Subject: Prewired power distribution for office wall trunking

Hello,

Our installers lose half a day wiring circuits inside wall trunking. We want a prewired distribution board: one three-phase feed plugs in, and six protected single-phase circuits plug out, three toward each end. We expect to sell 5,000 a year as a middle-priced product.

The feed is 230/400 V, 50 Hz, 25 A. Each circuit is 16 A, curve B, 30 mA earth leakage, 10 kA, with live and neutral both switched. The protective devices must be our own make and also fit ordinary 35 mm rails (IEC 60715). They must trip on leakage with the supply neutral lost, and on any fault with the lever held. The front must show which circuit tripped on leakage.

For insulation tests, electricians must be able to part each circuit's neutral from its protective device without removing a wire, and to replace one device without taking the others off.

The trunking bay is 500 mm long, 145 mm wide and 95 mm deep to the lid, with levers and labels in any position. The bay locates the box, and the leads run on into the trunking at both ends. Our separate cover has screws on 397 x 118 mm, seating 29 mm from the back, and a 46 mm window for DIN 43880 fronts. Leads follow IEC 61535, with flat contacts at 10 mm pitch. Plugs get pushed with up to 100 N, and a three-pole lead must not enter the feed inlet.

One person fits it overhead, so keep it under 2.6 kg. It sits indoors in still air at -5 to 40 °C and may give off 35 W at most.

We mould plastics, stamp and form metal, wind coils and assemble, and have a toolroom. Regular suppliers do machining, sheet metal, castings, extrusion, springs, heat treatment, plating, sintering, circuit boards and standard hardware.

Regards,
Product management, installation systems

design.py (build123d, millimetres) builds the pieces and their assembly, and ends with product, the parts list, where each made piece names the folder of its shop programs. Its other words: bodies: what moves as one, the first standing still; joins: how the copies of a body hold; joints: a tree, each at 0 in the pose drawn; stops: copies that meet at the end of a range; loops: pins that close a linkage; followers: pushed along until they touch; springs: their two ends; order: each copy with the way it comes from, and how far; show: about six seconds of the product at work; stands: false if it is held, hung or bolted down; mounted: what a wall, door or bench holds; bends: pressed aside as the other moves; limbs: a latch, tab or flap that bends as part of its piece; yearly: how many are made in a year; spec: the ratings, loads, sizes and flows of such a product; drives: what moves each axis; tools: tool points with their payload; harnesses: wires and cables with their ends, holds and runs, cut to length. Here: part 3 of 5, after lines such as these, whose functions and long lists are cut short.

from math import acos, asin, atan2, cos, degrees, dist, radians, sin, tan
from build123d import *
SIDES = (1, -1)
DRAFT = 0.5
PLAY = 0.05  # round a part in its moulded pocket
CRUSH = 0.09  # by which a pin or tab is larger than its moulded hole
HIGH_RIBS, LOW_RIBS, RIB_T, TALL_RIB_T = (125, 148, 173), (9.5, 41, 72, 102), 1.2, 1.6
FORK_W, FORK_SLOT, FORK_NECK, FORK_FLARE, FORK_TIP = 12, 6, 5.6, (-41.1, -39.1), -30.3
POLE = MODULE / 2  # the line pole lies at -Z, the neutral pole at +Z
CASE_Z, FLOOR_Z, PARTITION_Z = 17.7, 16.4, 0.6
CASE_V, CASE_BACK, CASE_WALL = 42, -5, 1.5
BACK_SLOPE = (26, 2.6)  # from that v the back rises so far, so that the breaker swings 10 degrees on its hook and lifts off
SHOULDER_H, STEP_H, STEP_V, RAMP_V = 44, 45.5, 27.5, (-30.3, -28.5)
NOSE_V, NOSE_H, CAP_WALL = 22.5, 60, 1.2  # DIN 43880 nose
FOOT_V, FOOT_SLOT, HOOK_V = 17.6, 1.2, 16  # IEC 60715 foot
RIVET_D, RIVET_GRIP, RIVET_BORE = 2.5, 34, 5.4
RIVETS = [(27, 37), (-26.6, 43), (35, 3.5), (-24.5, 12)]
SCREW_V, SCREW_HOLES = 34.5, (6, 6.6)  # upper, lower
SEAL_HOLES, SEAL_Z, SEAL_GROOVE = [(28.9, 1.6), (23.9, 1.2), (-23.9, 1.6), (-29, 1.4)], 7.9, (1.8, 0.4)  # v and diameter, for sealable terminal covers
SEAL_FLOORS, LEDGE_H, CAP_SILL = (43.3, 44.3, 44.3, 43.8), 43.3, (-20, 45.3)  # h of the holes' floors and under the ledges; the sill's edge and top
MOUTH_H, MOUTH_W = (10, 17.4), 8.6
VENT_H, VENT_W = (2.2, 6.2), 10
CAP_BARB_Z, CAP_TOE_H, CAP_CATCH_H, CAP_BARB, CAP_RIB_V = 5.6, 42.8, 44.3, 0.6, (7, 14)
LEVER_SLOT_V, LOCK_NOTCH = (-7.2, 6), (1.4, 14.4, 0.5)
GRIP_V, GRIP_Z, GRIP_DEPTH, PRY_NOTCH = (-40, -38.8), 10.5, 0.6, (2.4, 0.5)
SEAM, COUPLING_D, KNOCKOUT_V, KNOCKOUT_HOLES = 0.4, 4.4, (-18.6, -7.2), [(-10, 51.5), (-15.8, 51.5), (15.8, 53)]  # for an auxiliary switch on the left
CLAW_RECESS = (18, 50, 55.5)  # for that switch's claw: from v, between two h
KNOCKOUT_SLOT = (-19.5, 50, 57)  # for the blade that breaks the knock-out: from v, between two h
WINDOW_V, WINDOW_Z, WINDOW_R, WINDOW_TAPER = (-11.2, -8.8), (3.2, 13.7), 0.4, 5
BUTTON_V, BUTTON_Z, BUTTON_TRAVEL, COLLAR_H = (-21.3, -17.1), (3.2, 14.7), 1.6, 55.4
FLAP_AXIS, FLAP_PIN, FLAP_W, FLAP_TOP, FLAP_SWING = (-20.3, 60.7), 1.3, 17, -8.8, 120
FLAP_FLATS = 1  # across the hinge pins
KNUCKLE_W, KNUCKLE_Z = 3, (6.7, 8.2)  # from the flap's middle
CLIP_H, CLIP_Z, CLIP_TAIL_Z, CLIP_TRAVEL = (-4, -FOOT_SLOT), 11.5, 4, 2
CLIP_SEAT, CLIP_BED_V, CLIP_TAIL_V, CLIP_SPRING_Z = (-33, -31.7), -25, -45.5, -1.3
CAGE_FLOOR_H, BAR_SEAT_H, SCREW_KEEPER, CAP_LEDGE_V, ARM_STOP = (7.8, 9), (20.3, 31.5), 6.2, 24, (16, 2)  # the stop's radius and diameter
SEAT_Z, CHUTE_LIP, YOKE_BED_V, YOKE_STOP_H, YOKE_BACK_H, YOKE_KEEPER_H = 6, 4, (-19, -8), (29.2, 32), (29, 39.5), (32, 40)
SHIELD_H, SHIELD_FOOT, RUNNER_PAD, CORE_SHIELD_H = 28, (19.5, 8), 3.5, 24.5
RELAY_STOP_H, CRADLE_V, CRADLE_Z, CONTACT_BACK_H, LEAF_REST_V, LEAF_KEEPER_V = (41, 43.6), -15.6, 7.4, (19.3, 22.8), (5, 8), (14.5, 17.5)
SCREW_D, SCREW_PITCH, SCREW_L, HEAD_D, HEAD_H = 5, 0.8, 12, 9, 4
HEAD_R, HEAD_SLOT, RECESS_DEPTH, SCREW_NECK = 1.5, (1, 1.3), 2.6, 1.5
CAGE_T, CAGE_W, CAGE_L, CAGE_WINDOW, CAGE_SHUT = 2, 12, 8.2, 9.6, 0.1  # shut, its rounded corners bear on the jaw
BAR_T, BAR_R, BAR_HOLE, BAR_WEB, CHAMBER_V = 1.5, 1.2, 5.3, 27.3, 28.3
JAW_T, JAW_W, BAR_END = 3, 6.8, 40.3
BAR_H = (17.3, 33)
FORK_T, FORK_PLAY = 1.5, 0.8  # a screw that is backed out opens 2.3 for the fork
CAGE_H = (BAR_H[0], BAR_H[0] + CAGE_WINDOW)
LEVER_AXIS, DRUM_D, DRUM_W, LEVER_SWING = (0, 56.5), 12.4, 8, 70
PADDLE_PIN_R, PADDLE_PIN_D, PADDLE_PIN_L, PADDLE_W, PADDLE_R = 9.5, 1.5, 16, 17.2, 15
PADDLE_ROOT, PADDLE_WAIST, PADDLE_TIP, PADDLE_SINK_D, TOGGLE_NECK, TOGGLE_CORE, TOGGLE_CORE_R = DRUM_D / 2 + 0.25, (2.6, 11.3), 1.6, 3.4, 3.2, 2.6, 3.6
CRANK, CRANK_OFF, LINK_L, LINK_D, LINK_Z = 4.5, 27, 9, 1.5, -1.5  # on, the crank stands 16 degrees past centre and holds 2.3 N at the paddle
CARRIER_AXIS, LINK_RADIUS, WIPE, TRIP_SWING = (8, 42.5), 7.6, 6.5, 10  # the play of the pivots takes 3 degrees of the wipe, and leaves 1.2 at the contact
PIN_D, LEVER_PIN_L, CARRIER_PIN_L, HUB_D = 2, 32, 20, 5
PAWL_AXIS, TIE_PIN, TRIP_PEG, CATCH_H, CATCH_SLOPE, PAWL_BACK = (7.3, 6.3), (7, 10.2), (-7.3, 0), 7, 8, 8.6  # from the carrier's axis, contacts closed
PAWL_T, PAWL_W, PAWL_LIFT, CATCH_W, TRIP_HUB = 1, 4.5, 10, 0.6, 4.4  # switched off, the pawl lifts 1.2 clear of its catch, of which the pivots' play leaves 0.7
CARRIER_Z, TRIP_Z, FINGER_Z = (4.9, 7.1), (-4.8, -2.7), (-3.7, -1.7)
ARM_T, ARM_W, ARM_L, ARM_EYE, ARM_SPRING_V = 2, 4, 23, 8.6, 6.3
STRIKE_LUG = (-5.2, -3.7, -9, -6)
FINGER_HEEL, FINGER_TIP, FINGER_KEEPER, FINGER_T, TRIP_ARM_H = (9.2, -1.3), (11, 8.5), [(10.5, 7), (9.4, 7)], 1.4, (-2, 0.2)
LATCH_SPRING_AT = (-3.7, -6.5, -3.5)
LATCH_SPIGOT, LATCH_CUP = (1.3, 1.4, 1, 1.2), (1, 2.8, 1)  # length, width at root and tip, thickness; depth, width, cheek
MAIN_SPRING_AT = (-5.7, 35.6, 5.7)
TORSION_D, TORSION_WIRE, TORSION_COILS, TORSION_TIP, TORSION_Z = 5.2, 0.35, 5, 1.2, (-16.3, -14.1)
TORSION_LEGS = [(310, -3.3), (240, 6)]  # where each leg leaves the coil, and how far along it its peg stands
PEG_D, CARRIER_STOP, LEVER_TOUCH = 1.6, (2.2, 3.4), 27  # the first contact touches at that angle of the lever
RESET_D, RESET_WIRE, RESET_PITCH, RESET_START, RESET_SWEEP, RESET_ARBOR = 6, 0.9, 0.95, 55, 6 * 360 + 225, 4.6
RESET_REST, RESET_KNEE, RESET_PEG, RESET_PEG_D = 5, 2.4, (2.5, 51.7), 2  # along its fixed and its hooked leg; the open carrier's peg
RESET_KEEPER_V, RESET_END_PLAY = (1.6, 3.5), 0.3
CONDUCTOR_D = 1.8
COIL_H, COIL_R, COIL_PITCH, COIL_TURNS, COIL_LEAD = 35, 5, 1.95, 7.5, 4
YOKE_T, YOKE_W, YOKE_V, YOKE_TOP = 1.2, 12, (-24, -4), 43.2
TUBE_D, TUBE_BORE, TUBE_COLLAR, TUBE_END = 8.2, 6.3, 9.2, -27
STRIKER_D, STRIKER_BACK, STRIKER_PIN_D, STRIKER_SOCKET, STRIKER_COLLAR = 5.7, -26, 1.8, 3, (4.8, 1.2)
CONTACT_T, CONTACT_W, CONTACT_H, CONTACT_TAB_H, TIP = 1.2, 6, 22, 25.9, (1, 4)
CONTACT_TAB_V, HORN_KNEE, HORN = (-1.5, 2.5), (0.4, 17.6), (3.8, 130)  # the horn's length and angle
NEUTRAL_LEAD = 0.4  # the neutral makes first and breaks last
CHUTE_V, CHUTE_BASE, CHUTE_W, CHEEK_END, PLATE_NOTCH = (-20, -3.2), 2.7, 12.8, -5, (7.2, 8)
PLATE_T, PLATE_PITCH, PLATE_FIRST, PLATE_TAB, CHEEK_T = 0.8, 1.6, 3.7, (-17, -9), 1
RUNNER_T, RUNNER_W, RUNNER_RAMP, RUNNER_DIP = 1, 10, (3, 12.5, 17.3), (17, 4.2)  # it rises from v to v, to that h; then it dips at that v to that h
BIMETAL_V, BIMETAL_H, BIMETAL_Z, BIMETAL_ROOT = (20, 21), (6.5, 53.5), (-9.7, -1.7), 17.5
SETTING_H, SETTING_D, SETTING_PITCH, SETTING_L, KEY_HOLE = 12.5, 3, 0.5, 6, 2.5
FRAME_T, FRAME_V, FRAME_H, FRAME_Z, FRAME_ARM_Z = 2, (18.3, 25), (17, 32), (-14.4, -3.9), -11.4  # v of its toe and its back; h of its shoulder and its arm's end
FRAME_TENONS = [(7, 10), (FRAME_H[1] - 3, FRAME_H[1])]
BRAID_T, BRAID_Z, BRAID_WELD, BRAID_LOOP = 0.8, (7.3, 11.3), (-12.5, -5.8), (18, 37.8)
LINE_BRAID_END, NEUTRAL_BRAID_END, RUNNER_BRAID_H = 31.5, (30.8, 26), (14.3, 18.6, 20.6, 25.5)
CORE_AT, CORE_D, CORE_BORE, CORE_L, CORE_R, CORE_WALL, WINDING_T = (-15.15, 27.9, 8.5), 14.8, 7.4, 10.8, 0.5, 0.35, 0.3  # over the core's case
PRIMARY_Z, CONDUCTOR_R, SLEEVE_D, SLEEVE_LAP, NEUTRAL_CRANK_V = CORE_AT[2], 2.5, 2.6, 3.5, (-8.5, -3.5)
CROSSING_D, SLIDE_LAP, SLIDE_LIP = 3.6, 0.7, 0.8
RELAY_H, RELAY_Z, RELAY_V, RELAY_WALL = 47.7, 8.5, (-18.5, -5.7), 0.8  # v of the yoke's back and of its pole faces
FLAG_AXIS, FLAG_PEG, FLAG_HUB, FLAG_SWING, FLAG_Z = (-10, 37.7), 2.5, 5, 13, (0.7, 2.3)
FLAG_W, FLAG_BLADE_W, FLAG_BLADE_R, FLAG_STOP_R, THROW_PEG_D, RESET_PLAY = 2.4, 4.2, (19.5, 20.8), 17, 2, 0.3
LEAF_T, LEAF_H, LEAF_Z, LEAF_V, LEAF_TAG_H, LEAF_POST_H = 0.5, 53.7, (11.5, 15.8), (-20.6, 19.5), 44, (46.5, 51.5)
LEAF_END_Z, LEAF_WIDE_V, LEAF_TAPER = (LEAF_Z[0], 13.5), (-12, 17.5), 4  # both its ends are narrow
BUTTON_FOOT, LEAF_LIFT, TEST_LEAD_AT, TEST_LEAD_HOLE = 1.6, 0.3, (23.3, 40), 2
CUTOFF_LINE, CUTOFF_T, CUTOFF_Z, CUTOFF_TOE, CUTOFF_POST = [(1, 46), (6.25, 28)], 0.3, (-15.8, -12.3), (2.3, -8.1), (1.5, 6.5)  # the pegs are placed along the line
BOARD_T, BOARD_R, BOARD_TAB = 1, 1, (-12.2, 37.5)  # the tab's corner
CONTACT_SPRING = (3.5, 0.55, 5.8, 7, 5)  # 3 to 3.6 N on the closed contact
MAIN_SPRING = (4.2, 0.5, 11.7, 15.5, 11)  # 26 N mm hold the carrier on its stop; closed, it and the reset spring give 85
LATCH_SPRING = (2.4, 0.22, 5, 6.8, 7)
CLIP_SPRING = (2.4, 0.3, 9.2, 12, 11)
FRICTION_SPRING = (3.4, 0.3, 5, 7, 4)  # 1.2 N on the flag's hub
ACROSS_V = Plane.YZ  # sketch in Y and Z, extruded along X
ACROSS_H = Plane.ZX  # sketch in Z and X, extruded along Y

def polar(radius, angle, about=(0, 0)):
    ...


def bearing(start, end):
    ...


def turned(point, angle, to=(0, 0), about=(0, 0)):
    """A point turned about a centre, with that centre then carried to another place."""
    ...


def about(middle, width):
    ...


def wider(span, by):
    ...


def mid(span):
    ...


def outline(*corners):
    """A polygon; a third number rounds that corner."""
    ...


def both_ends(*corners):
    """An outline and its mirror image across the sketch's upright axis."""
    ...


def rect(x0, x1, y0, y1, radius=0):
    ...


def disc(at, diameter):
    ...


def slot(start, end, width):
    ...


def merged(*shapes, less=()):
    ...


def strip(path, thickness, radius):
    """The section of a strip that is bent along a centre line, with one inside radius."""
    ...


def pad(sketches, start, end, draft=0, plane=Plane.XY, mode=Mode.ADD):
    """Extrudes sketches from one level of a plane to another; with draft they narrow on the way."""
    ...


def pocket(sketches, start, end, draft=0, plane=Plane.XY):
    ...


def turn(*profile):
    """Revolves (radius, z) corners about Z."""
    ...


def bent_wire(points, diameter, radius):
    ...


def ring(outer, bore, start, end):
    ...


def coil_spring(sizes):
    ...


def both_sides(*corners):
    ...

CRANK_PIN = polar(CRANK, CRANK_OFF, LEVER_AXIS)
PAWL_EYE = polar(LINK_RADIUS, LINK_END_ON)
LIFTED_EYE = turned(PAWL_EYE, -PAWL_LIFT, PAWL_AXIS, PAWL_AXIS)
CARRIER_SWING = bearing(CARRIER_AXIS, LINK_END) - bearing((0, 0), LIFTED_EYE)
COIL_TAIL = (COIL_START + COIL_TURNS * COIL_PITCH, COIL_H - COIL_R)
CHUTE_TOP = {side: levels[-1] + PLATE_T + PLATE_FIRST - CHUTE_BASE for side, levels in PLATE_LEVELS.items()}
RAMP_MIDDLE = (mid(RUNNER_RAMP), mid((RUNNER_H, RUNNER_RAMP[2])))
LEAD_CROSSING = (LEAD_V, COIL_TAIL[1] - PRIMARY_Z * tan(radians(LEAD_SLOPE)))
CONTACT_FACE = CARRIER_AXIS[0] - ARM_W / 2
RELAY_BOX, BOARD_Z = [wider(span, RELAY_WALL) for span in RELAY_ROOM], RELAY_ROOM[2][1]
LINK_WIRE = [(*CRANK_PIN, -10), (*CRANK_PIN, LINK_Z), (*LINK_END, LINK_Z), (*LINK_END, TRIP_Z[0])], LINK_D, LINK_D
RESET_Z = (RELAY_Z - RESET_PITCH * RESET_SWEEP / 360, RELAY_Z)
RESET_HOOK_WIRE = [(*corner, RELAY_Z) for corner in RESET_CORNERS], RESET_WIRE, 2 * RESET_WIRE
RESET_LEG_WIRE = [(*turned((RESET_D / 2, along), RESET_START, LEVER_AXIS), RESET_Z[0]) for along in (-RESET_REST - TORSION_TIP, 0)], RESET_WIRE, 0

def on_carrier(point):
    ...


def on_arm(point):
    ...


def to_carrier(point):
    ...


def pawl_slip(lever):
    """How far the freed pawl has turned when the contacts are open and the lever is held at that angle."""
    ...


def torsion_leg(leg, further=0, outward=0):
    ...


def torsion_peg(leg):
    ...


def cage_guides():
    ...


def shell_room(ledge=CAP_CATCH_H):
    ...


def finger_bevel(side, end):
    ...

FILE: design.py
def shell(side):
    """What the two shells share; side is -1 for the line pole and 1 for the neutral."""
    outside, floor, top = side * CASE_Z, side * FLOOR_Z, side * PARTITION_Z
    room_v, room_h = CASE_V - CASE_WALL, SHOULDER_H - CASE_WALL
    web, cage, well, head = BAR_WEB + BAR_T + PLAY, SCREW_V - CAGE_L / 2 - 0.2, SCREW_V - HEAD_D / 2 - 0.2, BAR_H[1] + FORK_T + FORK_PLAY + HEAD_H
    (under, sole), (low, high), (near, far), wall = CAGE_FLOOR_H, BAR_SEAT_H, about(SCREW_V, SCREW_KEEPER), room_v + 0.5
    (slope_v, rise), hollow, tab = BACK_SLOPE, CASE_BACK + CASE_WALL, CONTACT_TAB_H - CONTACT_T / 2
    with BuildPart() as piece:
        pad(outline((-CASE_V, CASE_BACK), (-FOOT_V, CASE_BACK), (-FOOT_V, 0), (FOOT_V, 0), (FOOT_V, -FOOT_SLOT), (HOOK_V, -FOOT_SLOT), (HOOK_V, CASE_BACK / 2),
                    (HOOK_V - CASE_BACK / 2, CASE_BACK), (slope_v, CASE_BACK), (CASE_V, CASE_BACK + rise), (CASE_V, SHOULDER_H, 0.8), (STEP_V, SHOULDER_H), (STEP_V, STEP_H, 0.5),
                    (RAMP_V[1], STEP_H), (RAMP_V[0], SHOULDER_H), (-CASE_V, SHOULDER_H, 0.8)), 0, outside, DRAFT)
        pocket([shell_room(LEDGE_H), outline((FOOT_V + 2 * RIB_T, 0), (FOOT_V + 2 * RIB_T, hollow), (slope_v, hollow), (room_v, hollow + rise - 0.2), (room_v, 0))], 0, floor, DRAFT)
        # Notches in the ledges for the front cap's barbs
        pocket([rect(end * (NOSE_V - 1), end * (CAP_LEDGE_V - 0.5), room_h, CAP_CATCH_H) for end in (SIDES if side > 0 else SIDES[:1])], 0, side * (CAP_BARB_Z + 0.2), DRAFT)
        # Side of the nose, with the ear for the lever's pin
        cheek = NOSE_V - CAP_WALL - 0.2
        pad(merged(rect(-cheek, cheek, STEP_H - 1, NOSE_H - CAP_WALL), disc(LEVER_AXIS, DRUM_D - 2 * CAP_WALL - 0.1)), floor, outside)
        pad(disc(LEVER_AXIS, 4.3), floor, -POLE - DRUM_W / 2 - 0.1 if side < 0 else RELAY_Z + 0.1, DRAFT)
        pocket(disc(LEVER_AXIS, PIN_D + 0.1), 0, side * (LEVER_PIN_L / 2 + PLAY))
        pocket(merged(disc(LEVER_AXIS, DRUM_D), less=[disc(LEVER_AXIS, DRUM_D - 2 * SEAM)]), outside, outside - side * SEAM)
        # Terminal chambers, with ledges that keep the screws captive
        pad(both_ends((CHAMBER_V, under), (wall, under), (wall, sole), (well, sole), (well, BAR_H[0]), (CHAMBER_V, BAR_H[0]))
            + both_ends((web, low), (cage, low), (cage, high), (web, high - BAR_R))
            + both_ends((CHAMBER_V, BAR_H[1]), (well, BAR_H[1]), (well, head), (near, head), (near, head + RIB_T), (well, head + RIB_T), (well, room_h + 0.5), (CHAMBER_V, room_h + 0.5))
            + both_ends((far, head), (wall, head), (wall, head + RIB_T), (far, head + RIB_T)), floor, top, DRAFT)
        pad(cage_guides(), floor, side * (POLE + CAGE_W / 2 + PLAY))
        # Rivet bosses, the carrier's bearing and the stop for a contact arm that is thrown open
        pad([disc(at, RIVET_D + 2.1) for at in RIVETS], floor, top, DRAFT)
        pad(merged(*[disc(at, RIVET_BORE + 1.6) for at in RIVETS], less=[rect(-CASE_V, CASE_V, SHOULDER_H - 0.3, NOSE_H)]), floor, floor - side)
        pocket([disc(at, RIVET_D + 0.4) for at in RIVETS], outside, 0, DRAFT)
        pocket([disc(at, RIVET_BORE) for at in RIVETS], outside, side * RIVET_GRIP / 2)
        pad(disc(CARRIER_AXIS, HUB_D + 2.6), floor, side * (POLE + ARM_T / 2 + 0.1), DRAFT)
        pocket(disc(CARRIER_AXIS, HUB_D + 0.15), side * (POLE + ARM_T / 2), floor, DRAFT)
        pad(disc(on_arm(((ARM_W + ARM_STOP[1]) / 2 + 0.5, -ARM_STOP[0])), ARM_STOP[1]), floor, side * (POLE - ARM_T / 2), DRAFT)
        # Pocket of the arc chute, open toward the vent, and seat of the fixed contact
        back, roof, sill, eave = CHUTE_V[0] - PLAY, CHUTE_TOP[side] + PLAY, CASE_WALL - 0.5, CHEEK_END + 1
        pad([outline((back - RIB_T, roof - CHUTE_LIP), (back, roof - CHUTE_LIP), (back, roof), (eave, roof), (eave, roof + RIB_T), (back - RIB_T, roof + RIB_T)),
             rect(back - RIB_T, back, sill, CHUTE_LIP)], floor, side * (PARTITION_Z + SLIDE_LIP) if side > 0 else top, DRAFT)
        pad([rect(CHEEK_END + PLAY, CHEEK_END + RIB_T, CHUTE_LIP, roof - 1), rect(back - 0.5, CHEEK_END - 1, sill, CHUTE_BASE - PLAY)], floor, floor - side * CHEEK_T)
        pad(rect(*CONTACT_TAB_V, tab - RIB_T, tab), floor, side * SEAT_Z, DRAFT)
        # The runner dips round a wall, which keeps the arc off the bimetal and stands clear of it
        leg, dip, (foot, knee) = RUNNER_DIP[0] + RUNNER_T / 2 + PLAY, RUNNER_DIP[1] + RUNNER_T / 2 + PLAY, SHIELD_FOOT
        pad(outline((leg, dip + 1), (leg + 1, dip), (foot, dip), (foot, knee), (leg + RIB_T, knee + 1), (leg + RIB_T, SHIELD_H), (leg, SHIELD_H)), floor, top, DRAFT)
        pad([disc(RAMP_MIDDLE, RUNNER_PAD), disc((RUNNER_DIP[0], knee - 1), RUNNER_PAD)], floor, side * (POLE + RUNNER_W / 2))
        # Channel of the rail clip
        pocket(rect(-room_v, -HOOK_V, *wider(CLIP_H, 0.1)), 0, side * (CLIP_Z + 0.15), DRAFT)
        pocket(rect(-CASE_V - 1, -room_v + 1, *CLIP_H), 0, side * (CLIP_TAIL_Z + 0.15), DRAFT)
        pocket(rect(-room_v, -FOOT_V - CASE_WALL, CASE_BACK + CASE_WALL, 0), outside, side * (CLIP_Z + CASE_WALL), DRAFT)
        # Wire mouths, fork slots, vent, screw holes and blind seal holes, from three side cores
        for end in SIDES:
            mouths = [rect(*MOUTH_H, *about(side * POLE, MOUTH_W), 1), rect(*about(BAR_H[1] + FORK_T / 2, FORK_T + FORK_PLAY), *about(side * POLE, FORK_W + 0.6))]
            pocket(mouths + [rect(*VENT_H, *about(side * POLE, VENT_W), 1)] * (end < 0), end * CASE_V, end * (room_v - 0.5), plane=ACROSS_V)
        pocket([disc((side * POLE, end * SCREW_V), hole) for end, hole in zip(SIDES, SCREW_HOLES)], STEP_H, room_h - 0.5, plane=ACROSS_H)
        for (v, d), bottom in zip(SEAL_HOLES, SEAL_FLOORS):
            pocket(disc((side * SEAL_Z, v), d), STEP_H, bottom, plane=ACROSS_H)
        pocket([slot((side * SEAL_Z, end * SEAL_HOLES[1][0]), (side * SEAL_Z, end * SCREW_V), SEAL_GROOVE[0]) for end in SIDES], STEP_H, STEP_H - SEAL_GROOVE[1], plane=ACROSS_H)
        # A finger bevel and a notch in the seam at both edges, and a grip groove at the lower
        add([finger_bevel(side, end) for end in SIDES], mode=Mode.SUBTRACT)
        pocket(rect(*GRIP_V, SHOULDER_H - GRIP_DEPTH, STEP_H), outside, side * GRIP_Z, DRAFT)
        pocket([rect(end * (CASE_V - PRY_NOTCH[0]), end * CASE_V, SHOULDER_H - GRIP_DEPTH, STEP_H) for end in SIDES], 0, side * PRY_NOTCH[1])
    return piece.part


def along_cutoff(start, end, width):
    return Pos(CUTOFF_LINE[0]) * Rot(0, 0, bearing(*CUTOFF_LINE)) * rect(start, end, *about(0, width))


def make_line_shell():
    floor = -FLOOR_Z
    with BuildPart() as piece:
        add(shell(-1))
        # Bed of the cut-off leaf, and three staggered pegs between which it is wedged
        pegs = zip((*CUTOFF_POST, mid(CUTOFF_POST)), (-1, -1, 1))
        pad(along_cutoff(*wider(CUTOFF_POST, RIB_T), 2 * PEG_D + RIB_T), floor, CUTOFF_Z[0])
        pad([disc(turned((along, side * (PEG_D + CUTOFF_T - CRUSH) / 2), bearing(*CUTOFF_LINE), CUTOFF_LINE[0]), PEG_D) for along, side in pegs], CUTOFF_Z[0], CUTOFF_Z[1] - 0.5)
        # Seats of the yoke, and a rib behind the coil's tube
        (rear, front), crown = wider(YOKE_V, PLAY), YOKE_TOP + PLAY
        pad([rect(-CHAMBER_V - 0.3, TUBE_END - PLAY, *about(COIL_H, CASE_WALL)), rect(*YOKE_BED_V, crown, crown + RIB_T), rect(front, front + RIB_T, *YOKE_STOP_H)], floor, -SEAT_Z, DRAFT)
        pad(rect(rear - RIB_T, rear, *YOKE_BACK_H), floor, -POLE - TUBE_COLLAR / 2 - 0.2)
        pad(rect(*YOKE_BED_V, crown - YOKE_T, crown + 0.5), floor, -POLE - YOKE_W / 2)
        # A sill under the front cap's skirt puts 4 of air between the yoke and that seam's mouth
        pad(rect(-NOSE_V - 0.4, CAP_SILL[0], CAP_SILL[1] - RIB_T, CAP_SILL[1]), floor, -PARTITION_Z, DRAFT)
        # Two sockets grip the tenons of the bimetal's frame, and their cheeks steady it; a key reaches its screw through the wire mouth
        pad([rect(*about(FRAME_V[1], FRAME_T + 2 * RIB_T), *wider(tenon, RIB_T)) for tenon in FRAME_TENONS], floor, FRAME_ARM_Z - 0.5, DRAFT)
        pocket([rect(*about(FRAME_V[1], FRAME_T), *wider(tenon, RIB_T)) for tenon in FRAME_TENONS], FRAME_Z[0], FRAME_ARM_Z)
        pocket([rect(*about(FRAME_V[1], FRAME_T - CRUSH), *tenon) for tenon in FRAME_TENONS], floor, FRAME_Z[0])
        pocket(disc((SETTING_H, -POLE), KEY_HOLE), CHAMBER_V - 1, SCREW_V - CAGE_L / 2, plane=ACROSS_V)
        # Peg of the lever spring, seat of the clip spring
        pad(torsion_peg(1), floor, TORSION_Z[1])
        pad(rect(*CLIP_SEAT, *wider(CLIP_H, 0.3)), -CLIP_Z - 0.5, 0, DRAFT)
        pad(rect(CLIP_SEAT[0] + 0.5, CLIP_BED_V, *wider(CLIP_H, 0.3)), -CLIP_Z - 0.5, CLIP_SPRING_Z - 1.4, DRAFT)
        # That seat is cored from outside
        pocket(rect(CLIP_SEAT[0] + RIB_T, CLIP_BED_V - RIB_T, CASE_BACK + CASE_WALL + 0.2, -0.2), -CASE_Z, CLIP_SPRING_Z - 1.4 - RIB_T, DRAFT)
        # Centring bores, claw recess and knock-out for an auxiliary switch
        pocket([disc(LEVER_AXIS, COUPLING_D), *[disc(at, 1.4) for at in KNOCKOUT_HOLES]], -CASE_Z, 0.5 - CASE_Z)
        pocket([disc(LEVER_AXIS, PIN_D - 0.6), *[disc(at, 1) for at in KNOCKOUT_HOLES]], -CASE_Z, 1 - FLOOR_Z)
        pocket([rect(CLAW_RECESS[0], NOSE_V, *CLAW_RECESS[1:]), *[rect(*about(v, SEAM), STEP_H, NOSE_H) for v in KNOCKOUT_V]], -CASE_Z, SEAM - CASE_Z)
        pocket(rect(KNOCKOUT_SLOT[0], KNOCKOUT_V[0], *KNOCKOUT_SLOT[1:]), -CASE_Z, GRIP_DEPTH - CASE_Z)
    return piece.part


def make_neutral_shell():
    floor, (seat_v, seat_h, seat_z), ((rear, front), (_, crown), _) = FLOOR_Z, MAIN_SPRING_AT, RELAY_BOX
    with BuildPart() as piece:
        add(shell(1))
        pocket(disc(LEVER_AXIS, PIN_D + 0.4), 0, LEVER_PIN_L / 2 - 3, DRAFT)
        # Keeper of the opening spring, stop of the relay, seat of the flag's spring
        pad(rect(seat_v, seat_v + MAIN_SPRING[2] / 2, *about(seat_h, RIB_T)), floor, seat_z + MAIN_SPRING[0] / 2 + 0.2, DRAFT)
        pad(rect(front, front + RIB_T, *RELAY_STOP_H), floor, FLAG_Z[1] + 0.5, DRAFT)
        pad(disc(FLAG_AXIS, FRICTION_SPRING[0] + 0.4), floor, FLAG_Z[1] + FRICTION_SPRING[2], DRAFT)
        # Two ribs on the lever's boss keep the reset spring on its arbor
        pad([rect(*(end * v for v in RESET_KEEPER_V), *about(LEVER_AXIS[1], RIB_T)) for end in SIDES], floor, RESET_Z[1] + RESET_WIRE / 2 + RESET_END_PLAY, DRAFT)
        # On the chute's roof: bed of the core, and a wall that keeps the arc off it
        roof, eave = CHUTE_TOP[1] + RIB_T / 2, CHEEK_END + 1
        pad([*[rect(*about(v, RIB_T), roof, CORE_AT[1] - CORE_D / 2 - WINDING_T) for v in about(CORE_AT[0], CORE_L - 3)], rect(eave - RIB_T, eave, roof, CORE_SHIELD_H)],
            floor, PARTITION_Z + SLIDE_LIP, DRAFT)
        # Ribs over and behind the fixed contact
        tab, back = CONTACT_TAB_H + CONTACT_T / 2, CONTACT_FACE + NEUTRAL_LEAD - TIP[0] - CONTACT_T
        pad(rect(*CONTACT_TAB_V, tab, tab + RIB_T), floor, PRIMARY_Z + CONDUCTOR_D / 2 + 0.1, DRAFT)
        pad(rect(back - RIB_T, back, *CONTACT_BACK_H), floor, SEAT_Z, DRAFT)
        # A rest lifts the test leaf against a keeper, and so preloads it; both have a lead-in
        under, over = about(LEAF_H, LEAF_T)
        ribs = [rect(*LEAF_REST_V, under - RIB_T, under + LEAF_LIFT), rect(*LEAF_KEEPER_V, over, over + CASE_WALL)]
        pad(ribs, floor, mid(LEAF_Z))
        pad(ribs, mid(LEAF_Z), LEAF_Z[0], 8)
        # Two bosses hold the relay's board down
        pad([disc((v, crown - 1.2), PEG_D) for v in wider((rear, front), -1.5)], floor, BOARD_Z + BOARD_T + PLAY)
    return piece.part


def along_notch(inset, low, high):
    """Part of the slanted notch by which the partition passes over the line primary; inset from the two places where that crosses."""
    frame = Pos(LEAD_CROSSING) * Rot(0, 0, bearing(LEAD_CROSSING, COIL_TAIL))
    return frame * rect(inset, dist(LEAD_CROSSING, COIL_TAIL) - inset, low, high)


def make_partition_slide():
    """Shuts the notch behind the line primary; its lips lap both seams on the neutral side."""
    edge, behind = PLAY - CROSSING_D / 2, rect(-CASE_V, CASE_V, -CASE_V, CASE_WALL + 0.1)
    with BuildPart() as piece:
        pad(merged(along_notch(edge, -COIL_H, -CROSSING_D / 2), along_notch(CROSSING_D / 2, -COIL_H, -PLAY), less=[behind]), -PARTITION_Z, PARTITION_Z)
        pad(merged(along_notch(edge - SLIDE_LAP, -COIL_H, -CROSSING_D), less=[along_notch(edge + SLIDE_LAP, -COIL_H, 0), behind]), PARTITION_Z, PARTITION_Z + SLIDE_LIP)
        # Bosses that keep the arc chutes in their pockets
        pad(disc((mid(CHUTE_V), mid((CHUTE_BASE, CHUTE_TOP[1]))), 2 * RIB_T), *about(0, 2 * (POLE - CHUTE_W / 2 - CHEEK_T - PLAY)))
    return piece.part


def make_partition():
    v, h, neck = CASE_V - CASE_WALL - 0.1, SHOULDER_H - CASE_WALL - 0.1, NOSE_V - CAP_WALL - CAP_BARB
    back, seat, (seat_v, seat_h, seat_z) = RELAY_BOX[0][0], wider(RELAY_BOX[1], PLAY / 2), MAIN_SPRING_AT
    button_stop, cup = COLLAR_H - 1 - BUTTON_TRAVEL, about(seat_h, MAIN_SPRING[0] + 0.3)
    with BuildPart() as piece:
        pad(merged(rect(-v, v, CASE_WALL + 0.1, h), rect(-neck, neck, h - 1, NOSE_H - CAP_WALL - 0.1), disc(LEVER_AXIS, DRUM_D - 2 * CAP_WALL - 0.3)), -PARTITION_Z, PARTITION_Z)
        for side in SIDES:
            pad(cage_guides(), side * PARTITION_Z, side * (POLE - CAGE_W / 2 - PLAY))
            pad(disc(RUNNER_RAMP[1:], 2 * RIB_T), side * PARTITION_Z, side * (POLE - RUNNER_W / 2 - PLAY), DRAFT)
        # A rib over each leg of the yoke keeps it in its bed
        pad([rect(*about(leg, RIB_T), *YOKE_KEEPER_H) for leg in wider(YOKE_V, -YOKE_T / 2)], -PARTITION_Z, YOKE_W / 2 + PLAY - POLE, DRAFT)
        # Cradle of the relay; its front stops the test button
        pad(outline((back - 1, seat[0] - RIB_T), (CRADLE_V, seat[0] - RIB_T), (CRADLE_V, seat[0]), (back, seat[0]), (back, seat[1]), (CRADLE_V, seat[1]),
                    (CRADLE_V, button_stop), (back - 1, button_stop)), PARTITION_Z, CRADLE_Z, DRAFT)
        pad(rect(back - 0.5, back + 1, *wider(seat, 0.5)), PARTITION_Z, RELAY_BOX[2][0])
        # Cup of the opening spring
        pad(rect(seat_v - RIB_T, seat_v + 2.5, *wider(cup, 1)), PARTITION_Z, seat_z + MAIN_SPRING[0] / 2, DRAFT)
        pocket(rect(seat_v - 0.04, seat_v + 3, *cup), seat_z + MAIN_SPRING[0] / 2, seat_z - MAIN_SPRING[0] / 2 - 0.1, DRAFT)
        # Slotted post of the test leaf
        pad(rect(*about(LEAF_V[1], 2 * RIB_T), *LEAF_POST_H), PARTITION_Z, LEAF_END_Z[1] + 1, DRAFT)
        pocket(rect(*about(LEAF_V[1], LEAF_T + 2 * PLAY), *LEAF_POST_H), *LEAF_Z)
        # Pivot and stops of the flag
        pad(disc(FLAG_AXIS, FLAG_HUB), PARTITION_Z, FLAG_Z[0])
        pad(disc(FLAG_AXIS, FLAG_PEG), FLAG_Z[0], FLAG_Z[1] + FRICTION_SPRING[2] - 1, DRAFT)
        pad([disc(turned((side * ((FLAG_W + PEG_D) / 2 + PLAY), FLAG_STOP_R), angle, FLAG_AXIS), PEG_D) for side, angle in zip(SIDES, (0, FLAG_SWING))], PARTITION_Z, FLAG_Z[1] + 0.1)
        # Arbor of the reset spring, round the lever's pin, and the peg for its fixed leg
        pad(disc(LEVER_AXIS, RESET_ARBOR), PARTITION_Z, RELAY_Z, DRAFT)
        pocket(disc(LEVER_AXIS, PIN_D + 0.25), RELAY_Z, -PARTITION_Z, DRAFT)
        pad(disc(turned(((RESET_D + RESET_WIRE + RESET_PEG_D) / 2, -RESET_REST), RESET_START, LEVER_AXIS), RESET_PEG_D), PARTITION_Z, RESET_Z[0] + 1.5)
        pocket([disc(at, RIVET_D + 0.1) for at in RIVETS]
               + [disc(CARRIER_AXIS, PIN_D + 0.3), disc(COIL_TAIL, CROSSING_D), disc(LEAD_CROSSING, CROSSING_D), disc(TEST_LEAD_AT, TEST_LEAD_HOLE),
                  slot(turned(TIE_PIN, -WIPE / 2, CARRIER_AXIS), on_carrier(TIE_PIN), PIN_D + 0.8),
                  slot(turned(TRIP_PEG, 0, CARRIER_AXIS), turned(TRIP_PEG, CARRIER_SWING + TRIP_SWING, CARRIER_AXIS), 3)], -PARTITION_Z, PARTITION_Z)
        pocket(along_notch(-CROSSING_D / 2, -COIL_H, 0), -PARTITION_Z, PARTITION_Z)
        # A block at the end of the tie pin's slot stops the opening carriers
        block = Pos(on_carrier(TIE_PIN)) * Rot(0, 0, bearing(CARRIER_AXIS, on_carrier(TIE_PIN))) * rect(*about(0, CARRIER_STOP[1]), PIN_D / 2, PIN_D / 2 + CARRIER_STOP[0], 0.4)
        pad(block, -PARTITION_Z, mid((PARTITION_Z, CARRIER_Z[0])))
    return piece.part


def make_front_cap():
    inside, skirt = NOSE_H - CAP_WALL, NOSE_V - CAP_WALL
    knuckles = [(-POLE + side * KNUCKLE_Z[0], -POLE + side * KNUCKLE_Z[1]) for side in SIDES]
    with BuildPart() as piece:
        lean = (NOSE_H - STEP_H) * tan(radians(DRAFT))
        pad(merged(outline((-NOSE_V, STEP_H), (NOSE_V, STEP_H), (NOSE_V - lean, NOSE_H, 1), (lean - NOSE_V, NOSE_H, 0.3)), disc(LEVER_AXIS, DRUM_D),
                   less=[outline((-skirt, STEP_H), (skirt, STEP_H), (skirt - lean, inside), (lean - skirt, inside)), disc(LEVER_AXIS, DRUM_D - 2 * CAP_WALL),
                         disc(CRANK_PIN, LINK_D + 0.5)]), -CASE_Z, CASE_Z)
        # Tongues lap the seams at the shoulders, and their barbs snap under them; the lower one ends at the line shell's sill
        back = (skirt + 0.1, CAP_TOE_H), (skirt, STEP_H)
        tongues = both_ends(*back, (NOSE_V - 0.15, STEP_H), (NOSE_V - 0.2, CAP_TOE_H))
        barbs = both_ends(*back, (NOSE_V, STEP_H), (NOSE_V, CAP_CATCH_H - 0.1), (NOSE_V + CAP_BARB, CAP_CATCH_H - 0.1), (NOSE_V, CAP_TOE_H))
        for end, tongue, barb in zip(SIDES, tongues, barbs):
            pad(tongue, (0.1 - FLOOR_Z) * (end > 0), FLOOR_Z - 0.1)
            pad(barb, -CAP_BARB_Z * (end > 0), CAP_BARB_Z)
        pocket([outline((STEP_H, side * CASE_Z), (2 * NOSE_H - STEP_H, side * CASE_Z), (2 * NOSE_H - STEP_H, side * (CASE_Z - 2 * lean))) for side in SIDES], -NOSE_V, NOSE_V, plane=ACROSS_V)
        # Ribs that centre it between the shells
        for side in SIDES:
            pad([rect(end * CAP_RIB_V[0], end * CAP_RIB_V[1], inside - 1.6, inside) for end in SIDES], side * (FLOOR_Z - 1), side * (FLOOR_Z - PLAY))
        # Lever slot, seal notches, flag window and the test button's collar
        pocket(rect(*about(-POLE, DRUM_W + 0.4), *LEVER_SLOT_V), inside - 0.5, NOSE_H + 4, plane=ACROSS_H)
        pocket(rect(*about(0, LOCK_NOTCH[0]), LEVER_AXIS[1] + DRUM_D / 2 - LOCK_NOTCH[2], NOSE_H + 4), *about(-POLE, LOCK_NOTCH[1]))
        pad(rect(*wider(BUTTON_Z, 1), -skirt - 0.3, BUTTON_V[1] + 1), inside, COLLAR_H, plane=ACROSS_H)
        pocket(rect(*BUTTON_Z, *BUTTON_V, 0.5), COLLAR_H, NOSE_H, plane=ACROSS_H)
        add(make_window_pane(), mode=Mode.SUBTRACT)
        # Slit knuckles that grip the label flap's pins
        low, high = about(FLAP_AXIS[0], KNUCKLE_W)
        for span in knuckles:
            pad(outline((low, NOSE_H - 0.5), (high, NOSE_H - 0.5), (high, NOSE_H + 1.5, 0.5), (low, NOSE_H + 1.5, 0.5)), *span)
            pocket(merged(disc(FLAP_AXIS, FLAP_PIN - CRUSH), rect(*about(FLAP_AXIS[0], FLAP_FLATS), FLAP_AXIS[1], NOSE_H + 3)), *span)
    return piece.part


def make_window_pane():
    with BuildPart() as piece:
        pad(rect(*WINDOW_Z, *WINDOW_V, WINDOW_R), NOSE_H, NOSE_H - CAP_WALL, WINDOW_TAPER, ACROSS_H)
    return piece.part

def make_label_flap():
    """Its flatted pins pass the slits of the knuckles only while it stands square to the front."""
    v, h = FLAP_AXIS
    inner, outer = KNUCKLE_Z[0] - 0.1, FLAP_W / 2
    with BuildPart() as piece:
        pad(outline((-inner, v), (inner, v), (inner, v + 1.7), (outer, v + 1.7), (outer, FLAP_TOP, 0.6), (-outer, FLAP_TOP, 0.6), (-outer, v + 1.7), (-inner, v + 1.7)),
            *about(h, FLAP_PIN), plane=ACROSS_H)
        pad(disc(FLAP_AXIS, FLAP_PIN), -KNUCKLE_Z[1], KNUCKLE_Z[1])
        for side in SIDES:
            pocket([rect(*about(v, FLAP_PIN), h + face * FLAP_FLATS / 2, h + face * FLAP_PIN) for face in SIDES], side * inner, side * KNUCKLE_Z[1])
        # Side rims, nail grip, and the roll along the hinge that stops it when open
        pad([rect(side * (outer - 0.4), side * (outer - 0.4 - FLAP_PIN), v + 1.7, FLAP_TOP - 0.5) for side in SIDES], h, h + 0.9, plane=ACROSS_H)
        heel = polar(1.5, 180 - FLAP_SWING, FLAP_AXIS)
        pad(rect(FLAP_TOP - 1, FLAP_TOP, h, h + 1), *about(0, DRUM_W))
        pad(merged(slot(FLAP_AXIS, heel, FLAP_PIN), rect(*about(heel[0], FLAP_PIN), h, heel[1])), -inner, inner)
    return piece.part


def make_test_button():
    """Its foot, in its middle, presses the leaf beside the contact, which so closes 0.3 before the stop."""
    v, z = wider(BUTTON_V, -0.1), wider(BUTTON_Z, -0.1)
    with BuildPart() as piece:
        pad(rect(*z, *v, 0.5), COLLAR_H, NOSE_H + 0.4, DRAFT, ACROSS_H)
        pad(rect(*wider(z, 0.8), *v), COLLAR_H, COLLAR_H - 1, plane=ACROSS_H)
        pocket([rect(*span, *wider(v, -1.1)) for span in zip(wider(z, -1.1), about(mid(z), BUTTON_FOOT + 0.2))], COLLAR_H - 1, NOSE_H - 0.8, DRAFT, ACROSS_H)
        pad(disc((mid(z), mid(v)), BUTTON_FOOT), COLLAR_H - 1, LEAF_H + LEAF_T / 2, plane=ACROSS_H)
    return piece.part


def make_rail_clip():
    back, front = wider(CLIP_H, -0.1)
    tail, shoulder = CLIP_TAIL_V, -CASE_V + CASE_WALL + CLIP_TRAVEL + PLAY
    with BuildPart() as piece:
        pad(outline((shoulder, back), (-HOOK_V - 1.8, back), (-HOOK_V, front - 0.5), (-HOOK_V, front), (shoulder, front)), -CLIP_Z, CLIP_Z)
        pad(rect(tail, shoulder, back, front), -CLIP_TAIL_Z, CLIP_TAIL_Z)
        pocket([rect(-CLIP_Z, 0.2, CLIP_SEAT[0], CLIP_SEAT[1] + CLIP_SPRING[2]), rect(-2.5, 2.5, tail + 1.2, tail + 2.7)], back, front, plane=ACROSS_H)
    return piece.part


def make_case_rivet():
    r, end = RIVET_D / 2, RIVET_GRIP / 2
    with BuildPart() as piece:
        turn((r - 0.3, -end - 0.5), (2.2, -end - 0.5, 0.3), (2.2, -end), (r, -end), (r, end), (2.2, end), (2.2, end + 0.5, 0.3), (r - 0.3, end + 0.5))
    return piece.part


# ---------------------------------------------------------------- Breaker: terminals, drawn about the screw's axis


def make_terminal_bar():
    """A bridge over the cage. At 2 N m the screw's 1,450 N pass from its head through fork, bridge, jaw and wire to the cage's floor."""
    (web, leg), top = wider((BAR_WEB - SCREW_V, BAR_END - SCREW_V), -BAR_T / 2), BAR_H[1] - BAR_T / 2
    with BuildPart() as piece:
        pad(strip([(web, BAR_H[0]), (web, top), (leg, top), (leg, BAR_H[0])], BAR_T, BAR_R), *about(0, CAGE_W))
        add(make_terminal_jaw(), mode=Mode.SUBTRACT)
        pocket(disc((0, 0), BAR_HOLE), *about(top, 2 * BAR_T), plane=ACROSS_H)
    return piece.part


def make_terminal_jaw():
    """Passes through the cage and is welded into both feet of the bridge."""
    with BuildPart() as piece:
        pad(rect(BAR_WEB - SCREW_V, BAR_END - SCREW_V, BAR_H[0], BAR_H[0] + JAW_T), *about(0, JAW_W))
    return piece.part


def make_cage():
    """Folded round, with both ends lapped under one thread; it opens to 6.3, and then lifts the screw."""
    side, (low, high) = (CAGE_W - CAGE_T) / 2, wider(CAGE_H, CAGE_T / 2)
    lap = high + CAGE_T + PLAY
    with BuildPart() as piece:
        pad(strip([(high, CAGE_T + 0.1 - side), (high, side), (low, side), (low, -side), (lap, -side), (lap, side)], CAGE_T, CAGE_T / 2), -CAGE_L / 2, CAGE_L / 2, plane=ACROSS_V)
        pocket(disc((0, 0), SCREW_D), CAGE_H[1] - 1, lap + CAGE_T, plane=ACROSS_H)
    return piece.part


def cross_recess():
    # A size 2 cross recess with straight wings
    return [turned(corner, angle) for angle in range(0, 360, 90) for corner in [(1.1, -0.5), (2.4, -0.5), (2.4, 0.5), (1.1, 0.5)]]


def make_terminal_screw():
    r = SCREW_D / 2
    with BuildPart() as piece:
        turn((0, -SCREW_L), (r - 0.5, -SCREW_L), (r, 0.5 - SCREW_L), (r, 0, 0.2), (HEAD_D / 2, 0, 0.2), (HEAD_D / 2, HEAD_H, HEAD_R), (0, HEAD_H))
        pocket(rect(-HEAD_D, HEAD_D, *about(0, HEAD_SLOT[0])), HEAD_H - HEAD_SLOT[1], HEAD_H)
        pocket(outline(*cross_recess()), HEAD_H - RECESS_DEPTH, HEAD_H)
    return piece.part


# ---------------------------------------------------------------- Breaker: mechanism


def on_lever(point):
    return (*turned(point, LEVER_SWING / 2, LEVER_AXIS), *point[2:])


def make_toggle():
    left, right = about(-POLE, DRUM_W)
    with BuildPart() as piece:
        shape = merged(disc(LEVER_AXIS, DRUM_D), slot(LEVER_AXIS, on_lever((0, PADDLE_PIN_R)), TOGGLE_NECK))
        for face in (left, right):
            pad(shape, -POLE, face, DRAFT)
        pad(disc(LEVER_AXIS, 4), right, -PARTITION_Z - 0.1, DRAFT)
        pad(torsion_peg(0), left, left - 2)
        pocket([disc(polar(TOGGLE_CORE_R, CRANK_OFF + angle, LEVER_AXIS), TOGGLE_CORE) for angle in (60, 120, 180, 300)], left, right - CAP_WALL, DRAFT)
        pocket(disc(polar(TOGGLE_CORE_R, CRANK_OFF + 240, LEVER_AXIS), TOGGLE_CORE), right, left + CAP_WALL, DRAFT)
        pocket([disc(LEVER_AXIS, PIN_D + 0.1), disc(CRANK_PIN, LINK_D + 0.1), disc(on_lever((0, PADDLE_PIN_R)), PADDLE_PIN_D)], left, 0)
    return piece.part


def make_paddle():
    """Drawn upright from the lever's axis. Its heels meet the front cap at both ends of the swing."""
    root, half = PADDLE_ROOT, radians(LEVER_SWING / 2)
    heel, lean = (root * cos(half) + LEVER_AXIS[1] - NOSE_H) / sin(half), (PADDLE_R - root) * tan(radians(2 * DRAFT))
    with BuildPart() as piece:
        flank = [(heel, root), (*PADDLE_WAIST, 2 * PADDLE_R), (PADDLE_TIP, PADDLE_R, 0.8)]
        pad(outline(*flank, *[(-c[0], *c[1:]) for c in reversed(flank)]), *about(0, PADDLE_W))
        pocket(both_sides((root, PADDLE_W / 2), (PADDLE_R, PADDLE_W / 2), (PADDLE_R, PADDLE_W / 2 - lean)), -heel, heel, plane=ACROSS_V)
        # Socket for the toggle, and a cored hollow at each side
        pocket([rect(*about(0, DRUM_W + 0.15), *about(0, TOGGLE_NECK + 0.1)), *[rect(*about(side * 6.1, 2), *about(0, TOGGLE_NECK)) for side in SIDES]], root, PADDLE_WAIST[1], DRAFT, ACROSS_H)
        pocket(disc((0, PADDLE_PIN_R), PADDLE_PIN_D), *about(0, PADDLE_W))
        for side in SIDES:
            pocket(disc((0, PADDLE_PIN_R), PADDLE_SINK_D), side * PADDLE_W / 2, side * PADDLE_PIN_L / 2)
    return piece.part


def make_paddle_pin():
    return ring(PADDLE_PIN_D, PADDLE_PIN_D - 0.6, *about(0, PADDLE_PIN_L))


def dowel(length):
    with BuildPart() as piece:
        pad(disc((0, 0), PIN_D), 0, length)
        chamfer(piece.edges().filter_by(GeomType.CIRCLE), 0.2)
    return piece.part


def make_lever_pin():
    return dowel(LEVER_PIN_L)


def make_carrier_pin():
    return dowel(CARRIER_PIN_L)


def make_tie_pin():
    """It springs in from 2.2, and so ties the two poles without play and without cracking their bosses."""
    return ring(PIN_D, PIN_D - 0.5, *about(0, CARRIER_PIN_L))


def make_lever_spring():
    with BuildPart() as piece:
        pad(merged(disc(LEVER_AXIS, TORSION_D + TORSION_WIRE + 0.04), less=[disc(LEVER_AXIS, TORSION_D - TORSION_WIRE - 0.04)]), *TORSION_Z)
        for leg, z in enumerate(reversed(wider(TORSION_Z, -TORSION_WIRE / 2 - 0.02))):
            bent_wire([(*polar(TORSION_D / 2, TORSION_LEGS[leg][0], LEVER_AXIS), z), (*torsion_leg(leg, further=TORSION_TIP), z)], TORSION_WIRE, 0)
    return piece.part


def make_reset_spring():
    """Its hooked leg presses the relay's plunger home with 5.5 N, and no more however hard the carrier opens.
    The closing carrier lifts it 2.6 off before a contact touches, so that the relay has its whole stroke wherever the lever is held."""
    with BuildPart() as piece:
        pad(merged(disc(LEVER_AXIS, RESET_D + RESET_WIRE + 0.04), less=[disc(LEVER_AXIS, RESET_D - RESET_WIRE - 0.04)]), *wider(RESET_Z, RESET_WIRE / 2 + 0.02))
        bent_wire(*RESET_LEG_WIRE)
        bent_wire(*RESET_HOOK_WIRE)
    return piece.part


def make_link():
    with BuildPart() as piece:
        bent_wire(*LINK_WIRE)
    return piece.part


def on_catch(x):
    """A point of the face on which pawl and trip bar meet. Its slope takes a sixth off the friction, and still locks."""
    return x, CATCH_H + (CATCH_W - x) * tan(radians(CATCH_SLOPE))


def make_pawl():
    """With the link it is a knee that stands 1.3 short of straight: the link's 31 N press its nose onto the trip bar's post with 6 N."""
    nose = outline(on_catch(0), on_catch(PAWL_EYE[0]), (PAWL_EYE[0], PAWL_BACK), (0, PAWL_BACK, 0.6))
    with BuildPart() as piece:
        pad(merged(slot(PAWL_EYE, PAWL_AXIS, PAWL_W), nose, less=[disc(PAWL_AXIS, PIN_D + 0.1), disc(PAWL_EYE, LINK_D + 0.1)]), TRIP_Z[0], TRIP_Z[0] + PAWL_T)
    return piece.part


def make_trip_bar():
    """Post for the pawl, lug for the striker, peg for the flag; 14 N mm and 5 degrees free the pawl. Its finger leans toward the bimetal;
    a lobe of the finger lies over the pawl in every position, and keeps it on its peg."""
    with BuildPart() as piece:
        pad(merged(outline((-1.5, 0), (CATCH_W, 0), on_catch(CATCH_W), (*on_catch(-1.5), 0.8)), slot(TRIP_PEG, (0, 0), 2.6), rect(*STRIKE_LUG[:3], 0),
                   rect(0, FINGER_HEEL[0], *TRIP_ARM_H)), *TRIP_Z)
        pad(merged(slot(FINGER_HEEL, FINGER_TIP, FINGER_T), slot(*FINGER_KEEPER, FINGER_T), rect(FINGER_HEEL[0] - 2, FINGER_HEEL[0], *TRIP_ARM_H)), *FINGER_Z)
        pad(disc((0, 0), TRIP_HUB), TRIP_Z[0], -PARTITION_Z - 0.1)
        pad(disc(TRIP_PEG, THROW_PEG_D), TRIP_Z[1], FLAG_Z[1], DRAFT)
        pad(rect(STRIKE_LUG[0], STRIKE_LUG[0] + 1.2, *STRIKE_LUG[2:]), TRIP_Z[0], STRIKER_PIN_D / 2 + 0.3 - POLE)
        pocket(disc((0, 0), PIN_D + 0.1), TRIP_Z[0], 0)
        # Spigot of the latch spring
        (seat_v, seat_h, seat_z), (length, root, tip, thickness) = LATCH_SPRING_AT, LATCH_SPIGOT
        pad(Pos(seat_v, seat_h) * outline((0, -root / 2), (length, -tip / 2), (length, tip / 2), (0, root / 2)), *about(seat_z, thickness))
    return piece.part


def carrier(side):
    """What both contact carriers share: hub, the arm's stop, the contact spring's seat and the boss of the tie pin."""
    inner, outer = side * CARRIER_Z[0], side * CARRIER_Z[1]
    seat, (near, far) = ARM_W / 2 + CONTACT_SPRING[2], about(ARM_SPRING_V, CONTACT_SPRING[0] + 0.2)
    lugs = [[(5.3, -3.5), (7.8, -3.5), (7.8, -ARM_W / 2), (5.3, -ARM_W / 2)],
            [(near - 1, 5.5), (near, 5.5), (near, seat), (far, seat), (far, 5.5), (far + 0.9, 5.5), (far + 0.9, seat + 0.5), (far - 0.2, seat + 1.6), (near - 1, seat + 1.6)]]
    with BuildPart() as piece:
        pad(merged(disc((0, 0), ARM_EYE), disc(TIE_PIN, 4.8),
                   outline(turned((STRIKE_LUG[1], -1), TRIP_SWING), turned((STRIKE_LUG[1], -7.6), TRIP_SWING), (2.8, -8.1), (4, -4.2), (8.2, -4.2), (9.6, 5), (9.6, 9), (3.5, 10), (-1, 3))), inner, outer)
        pad(disc((0, 0), HUB_D + 2), outer, side * (POLE - ARM_T / 2 - 0.1))
        pad(disc((0, 0), HUB_D), outer, side * (FLOOR_Z - 0.1), DRAFT)
        pad([outline(*[turned(p, -WIPE) for p in lug]) for lug in lugs], outer, side * 10.1)
        pad(disc(TIE_PIN, 4.4), outer, side * 11.1, DRAFT)
        pocket([disc((0, 0), PIN_D + PLAY), disc(TIE_PIN, PIN_D)], inner, side * (CARRIER_PIN_L / 2 + 0.1))
        pocket(disc((0, 0), 2.4), side * FLOOR_Z, side * 11.6, DRAFT)
    return piece.part


def make_line_carrier():
    seat, (depth, width, cheek) = LATCH_SPRING_AT[0] + LATCH_SPRING[2], LATCH_CUP
    cup = about(LATCH_SPRING_AT[1], width)
    with BuildPart() as piece:
        add(carrier(-1))
        # Cup of the latch spring and rest of the trip bar
        pad([merged(rect(seat - depth, seat + 1.3, *wider(cup, cheek)), less=[rect(seat - depth, seat, *cup)]), rect(5.3, 8, -3.6, -2)], -CARRIER_Z[1], -2.2)
        # Pivot of the pawl, and its stops when lifted and when slipped
        beside, heading = (PAWL_W + PEG_D) / 2, bearing(PAWL_AXIS, LIFTED_EYE)
        lifted, slipped = polar(beside, heading - 90, LIFTED_EYE), turned((2.5, beside), heading + pawl_slip(LEVER_SWING), PAWL_AXIS)
        pad(slot(PAWL_EYE, lifted, PEG_D + 0.4), -CARRIER_Z[0], -CARRIER_Z[1])
        pad([disc(PAWL_AXIS, PIN_D), disc(lifted, PEG_D), disc(slipped, PEG_D)], -CARRIER_Z[0], TRIP_Z[1])
    return piece.part


def make_neutral_carrier():
    (seat_v, seat_h, seat_z), (tip, level), root = MAIN_SPRING_AT, RESET_PEG, CARRIER_AXIS[0] + 1
    sole, crest = about(level, RESET_PEG_D)
    seat, (low, high), (under, over) = seat_v + MAIN_SPRING[2], about(seat_h, MAIN_SPRING[0] + 0.6), about(seat_h, 2.2)
    with BuildPart() as piece:
        add(carrier(1))
        # The horn passes over the relay's plunger; its peg lifts the reset spring
        pad(outline(*map(to_carrier, [(tip, sole + 0.1), (root, sole), (root, crest + 1.5), (tip, crest - 0.1)])), *CARRIER_Z)
        pad(disc(to_carrier(RESET_PEG), RESET_PEG_D), CARRIER_Z[0], 2 * RELAY_Z - CARRIER_Z[1])
        # Seat of the opening spring, with a spigot
        pad(outline(*map(to_carrier, [(seat, low), (seat + 3, low), (seat + 3, high + 1), (seat, high + 1)])), *about(seat_z, MAIN_SPRING[0] - 0.4))
        pad(outline(*map(to_carrier, [(seat, under), (seat, over), (seat - 1.5, over - 0.5), (seat - 1.5, under + 0.5)])), *about(seat_z, 1.6))
    return piece.part


def make_contact_arm():
    half = ARM_W / 2
    with BuildPart() as piece:
        pad(merged(disc((0, 0), ARM_EYE), rect(-half, half, -ARM_L, 0, 1), rect(0, 8.6, -half, half, 0.5), less=[disc((0, 0), HUB_D + 0.1)]), -ARM_T / 2, ARM_T / 2)
    return piece.part


def make_contact_spring():
    return coil_spring(CONTACT_SPRING)


def make_main_spring():
    return coil_spring(MAIN_SPRING)


def make_latch_spring():
    return coil_spring(LATCH_SPRING)


def make_clip_spring():
    return coil_spring(CLIP_SPRING)


# ---------------------------------------------------------------- Breaker: contacts, overcurrent releases and arc chute


def make_fixed_contact():
    """Welding tab, contact face and arc horn."""
    face = CONTACT_FACE - TIP[0] - CONTACT_T / 2
    with BuildPart() as piece:
        pad(strip([(CONTACT_TAB_V[0], CONTACT_TAB_H), (face, CONTACT_TAB_H), (face, HORN_KNEE[1]), HORN_KNEE, polar(*HORN, HORN_KNEE)], CONTACT_T, 1), -CONTACT_W / 2, CONTACT_W / 2)
    return piece.part


def make_contact_tip():
    with BuildPart() as piece:
        pad(rect(*about(CONTACT_H, TIP[1]), *about(0, TIP[1]), 0.5), CONTACT_FACE - TIP[0], CONTACT_FACE, plane=ACROSS_V)
    return piece.part


def braid(side, *path):
    edge = (ARM_W + BRAID_T) / 2
    with BuildPart() as piece:
        pad(strip([*[on_arm((edge, along)) for along in BRAID_WELD], *path], BRAID_T, 2), side * BRAID_Z[0], side * BRAID_Z[1])
    return piece.part


def make_line_braid():
    return braid(-1, *[(BIMETAL_V[0] - BRAID_T / 2, h) for h in (BRAID_LOOP[1], LINE_BRAID_END)])


def make_neutral_braid():
    return braid(1, BRAID_LOOP, *[(BAR_WEB - BRAID_T / 2, h) for h in NEUTRAL_BRAID_END])


def make_runner_braid():
    """From the runner to the upper terminal; it leaves the bimetal's setting free of what the fitter does to the clamp."""
    runner, web = BIMETAL_V[1] + RUNNER_T + BRAID_T / 2, BAR_WEB - BRAID_T / 2
    with BuildPart() as piece:
        pad(strip(list(zip((runner, runner, web, web), RUNNER_BRAID_H)), BRAID_T, 1), *about(0, BRAID_Z[1] - BRAID_Z[0]))
    return piece.part
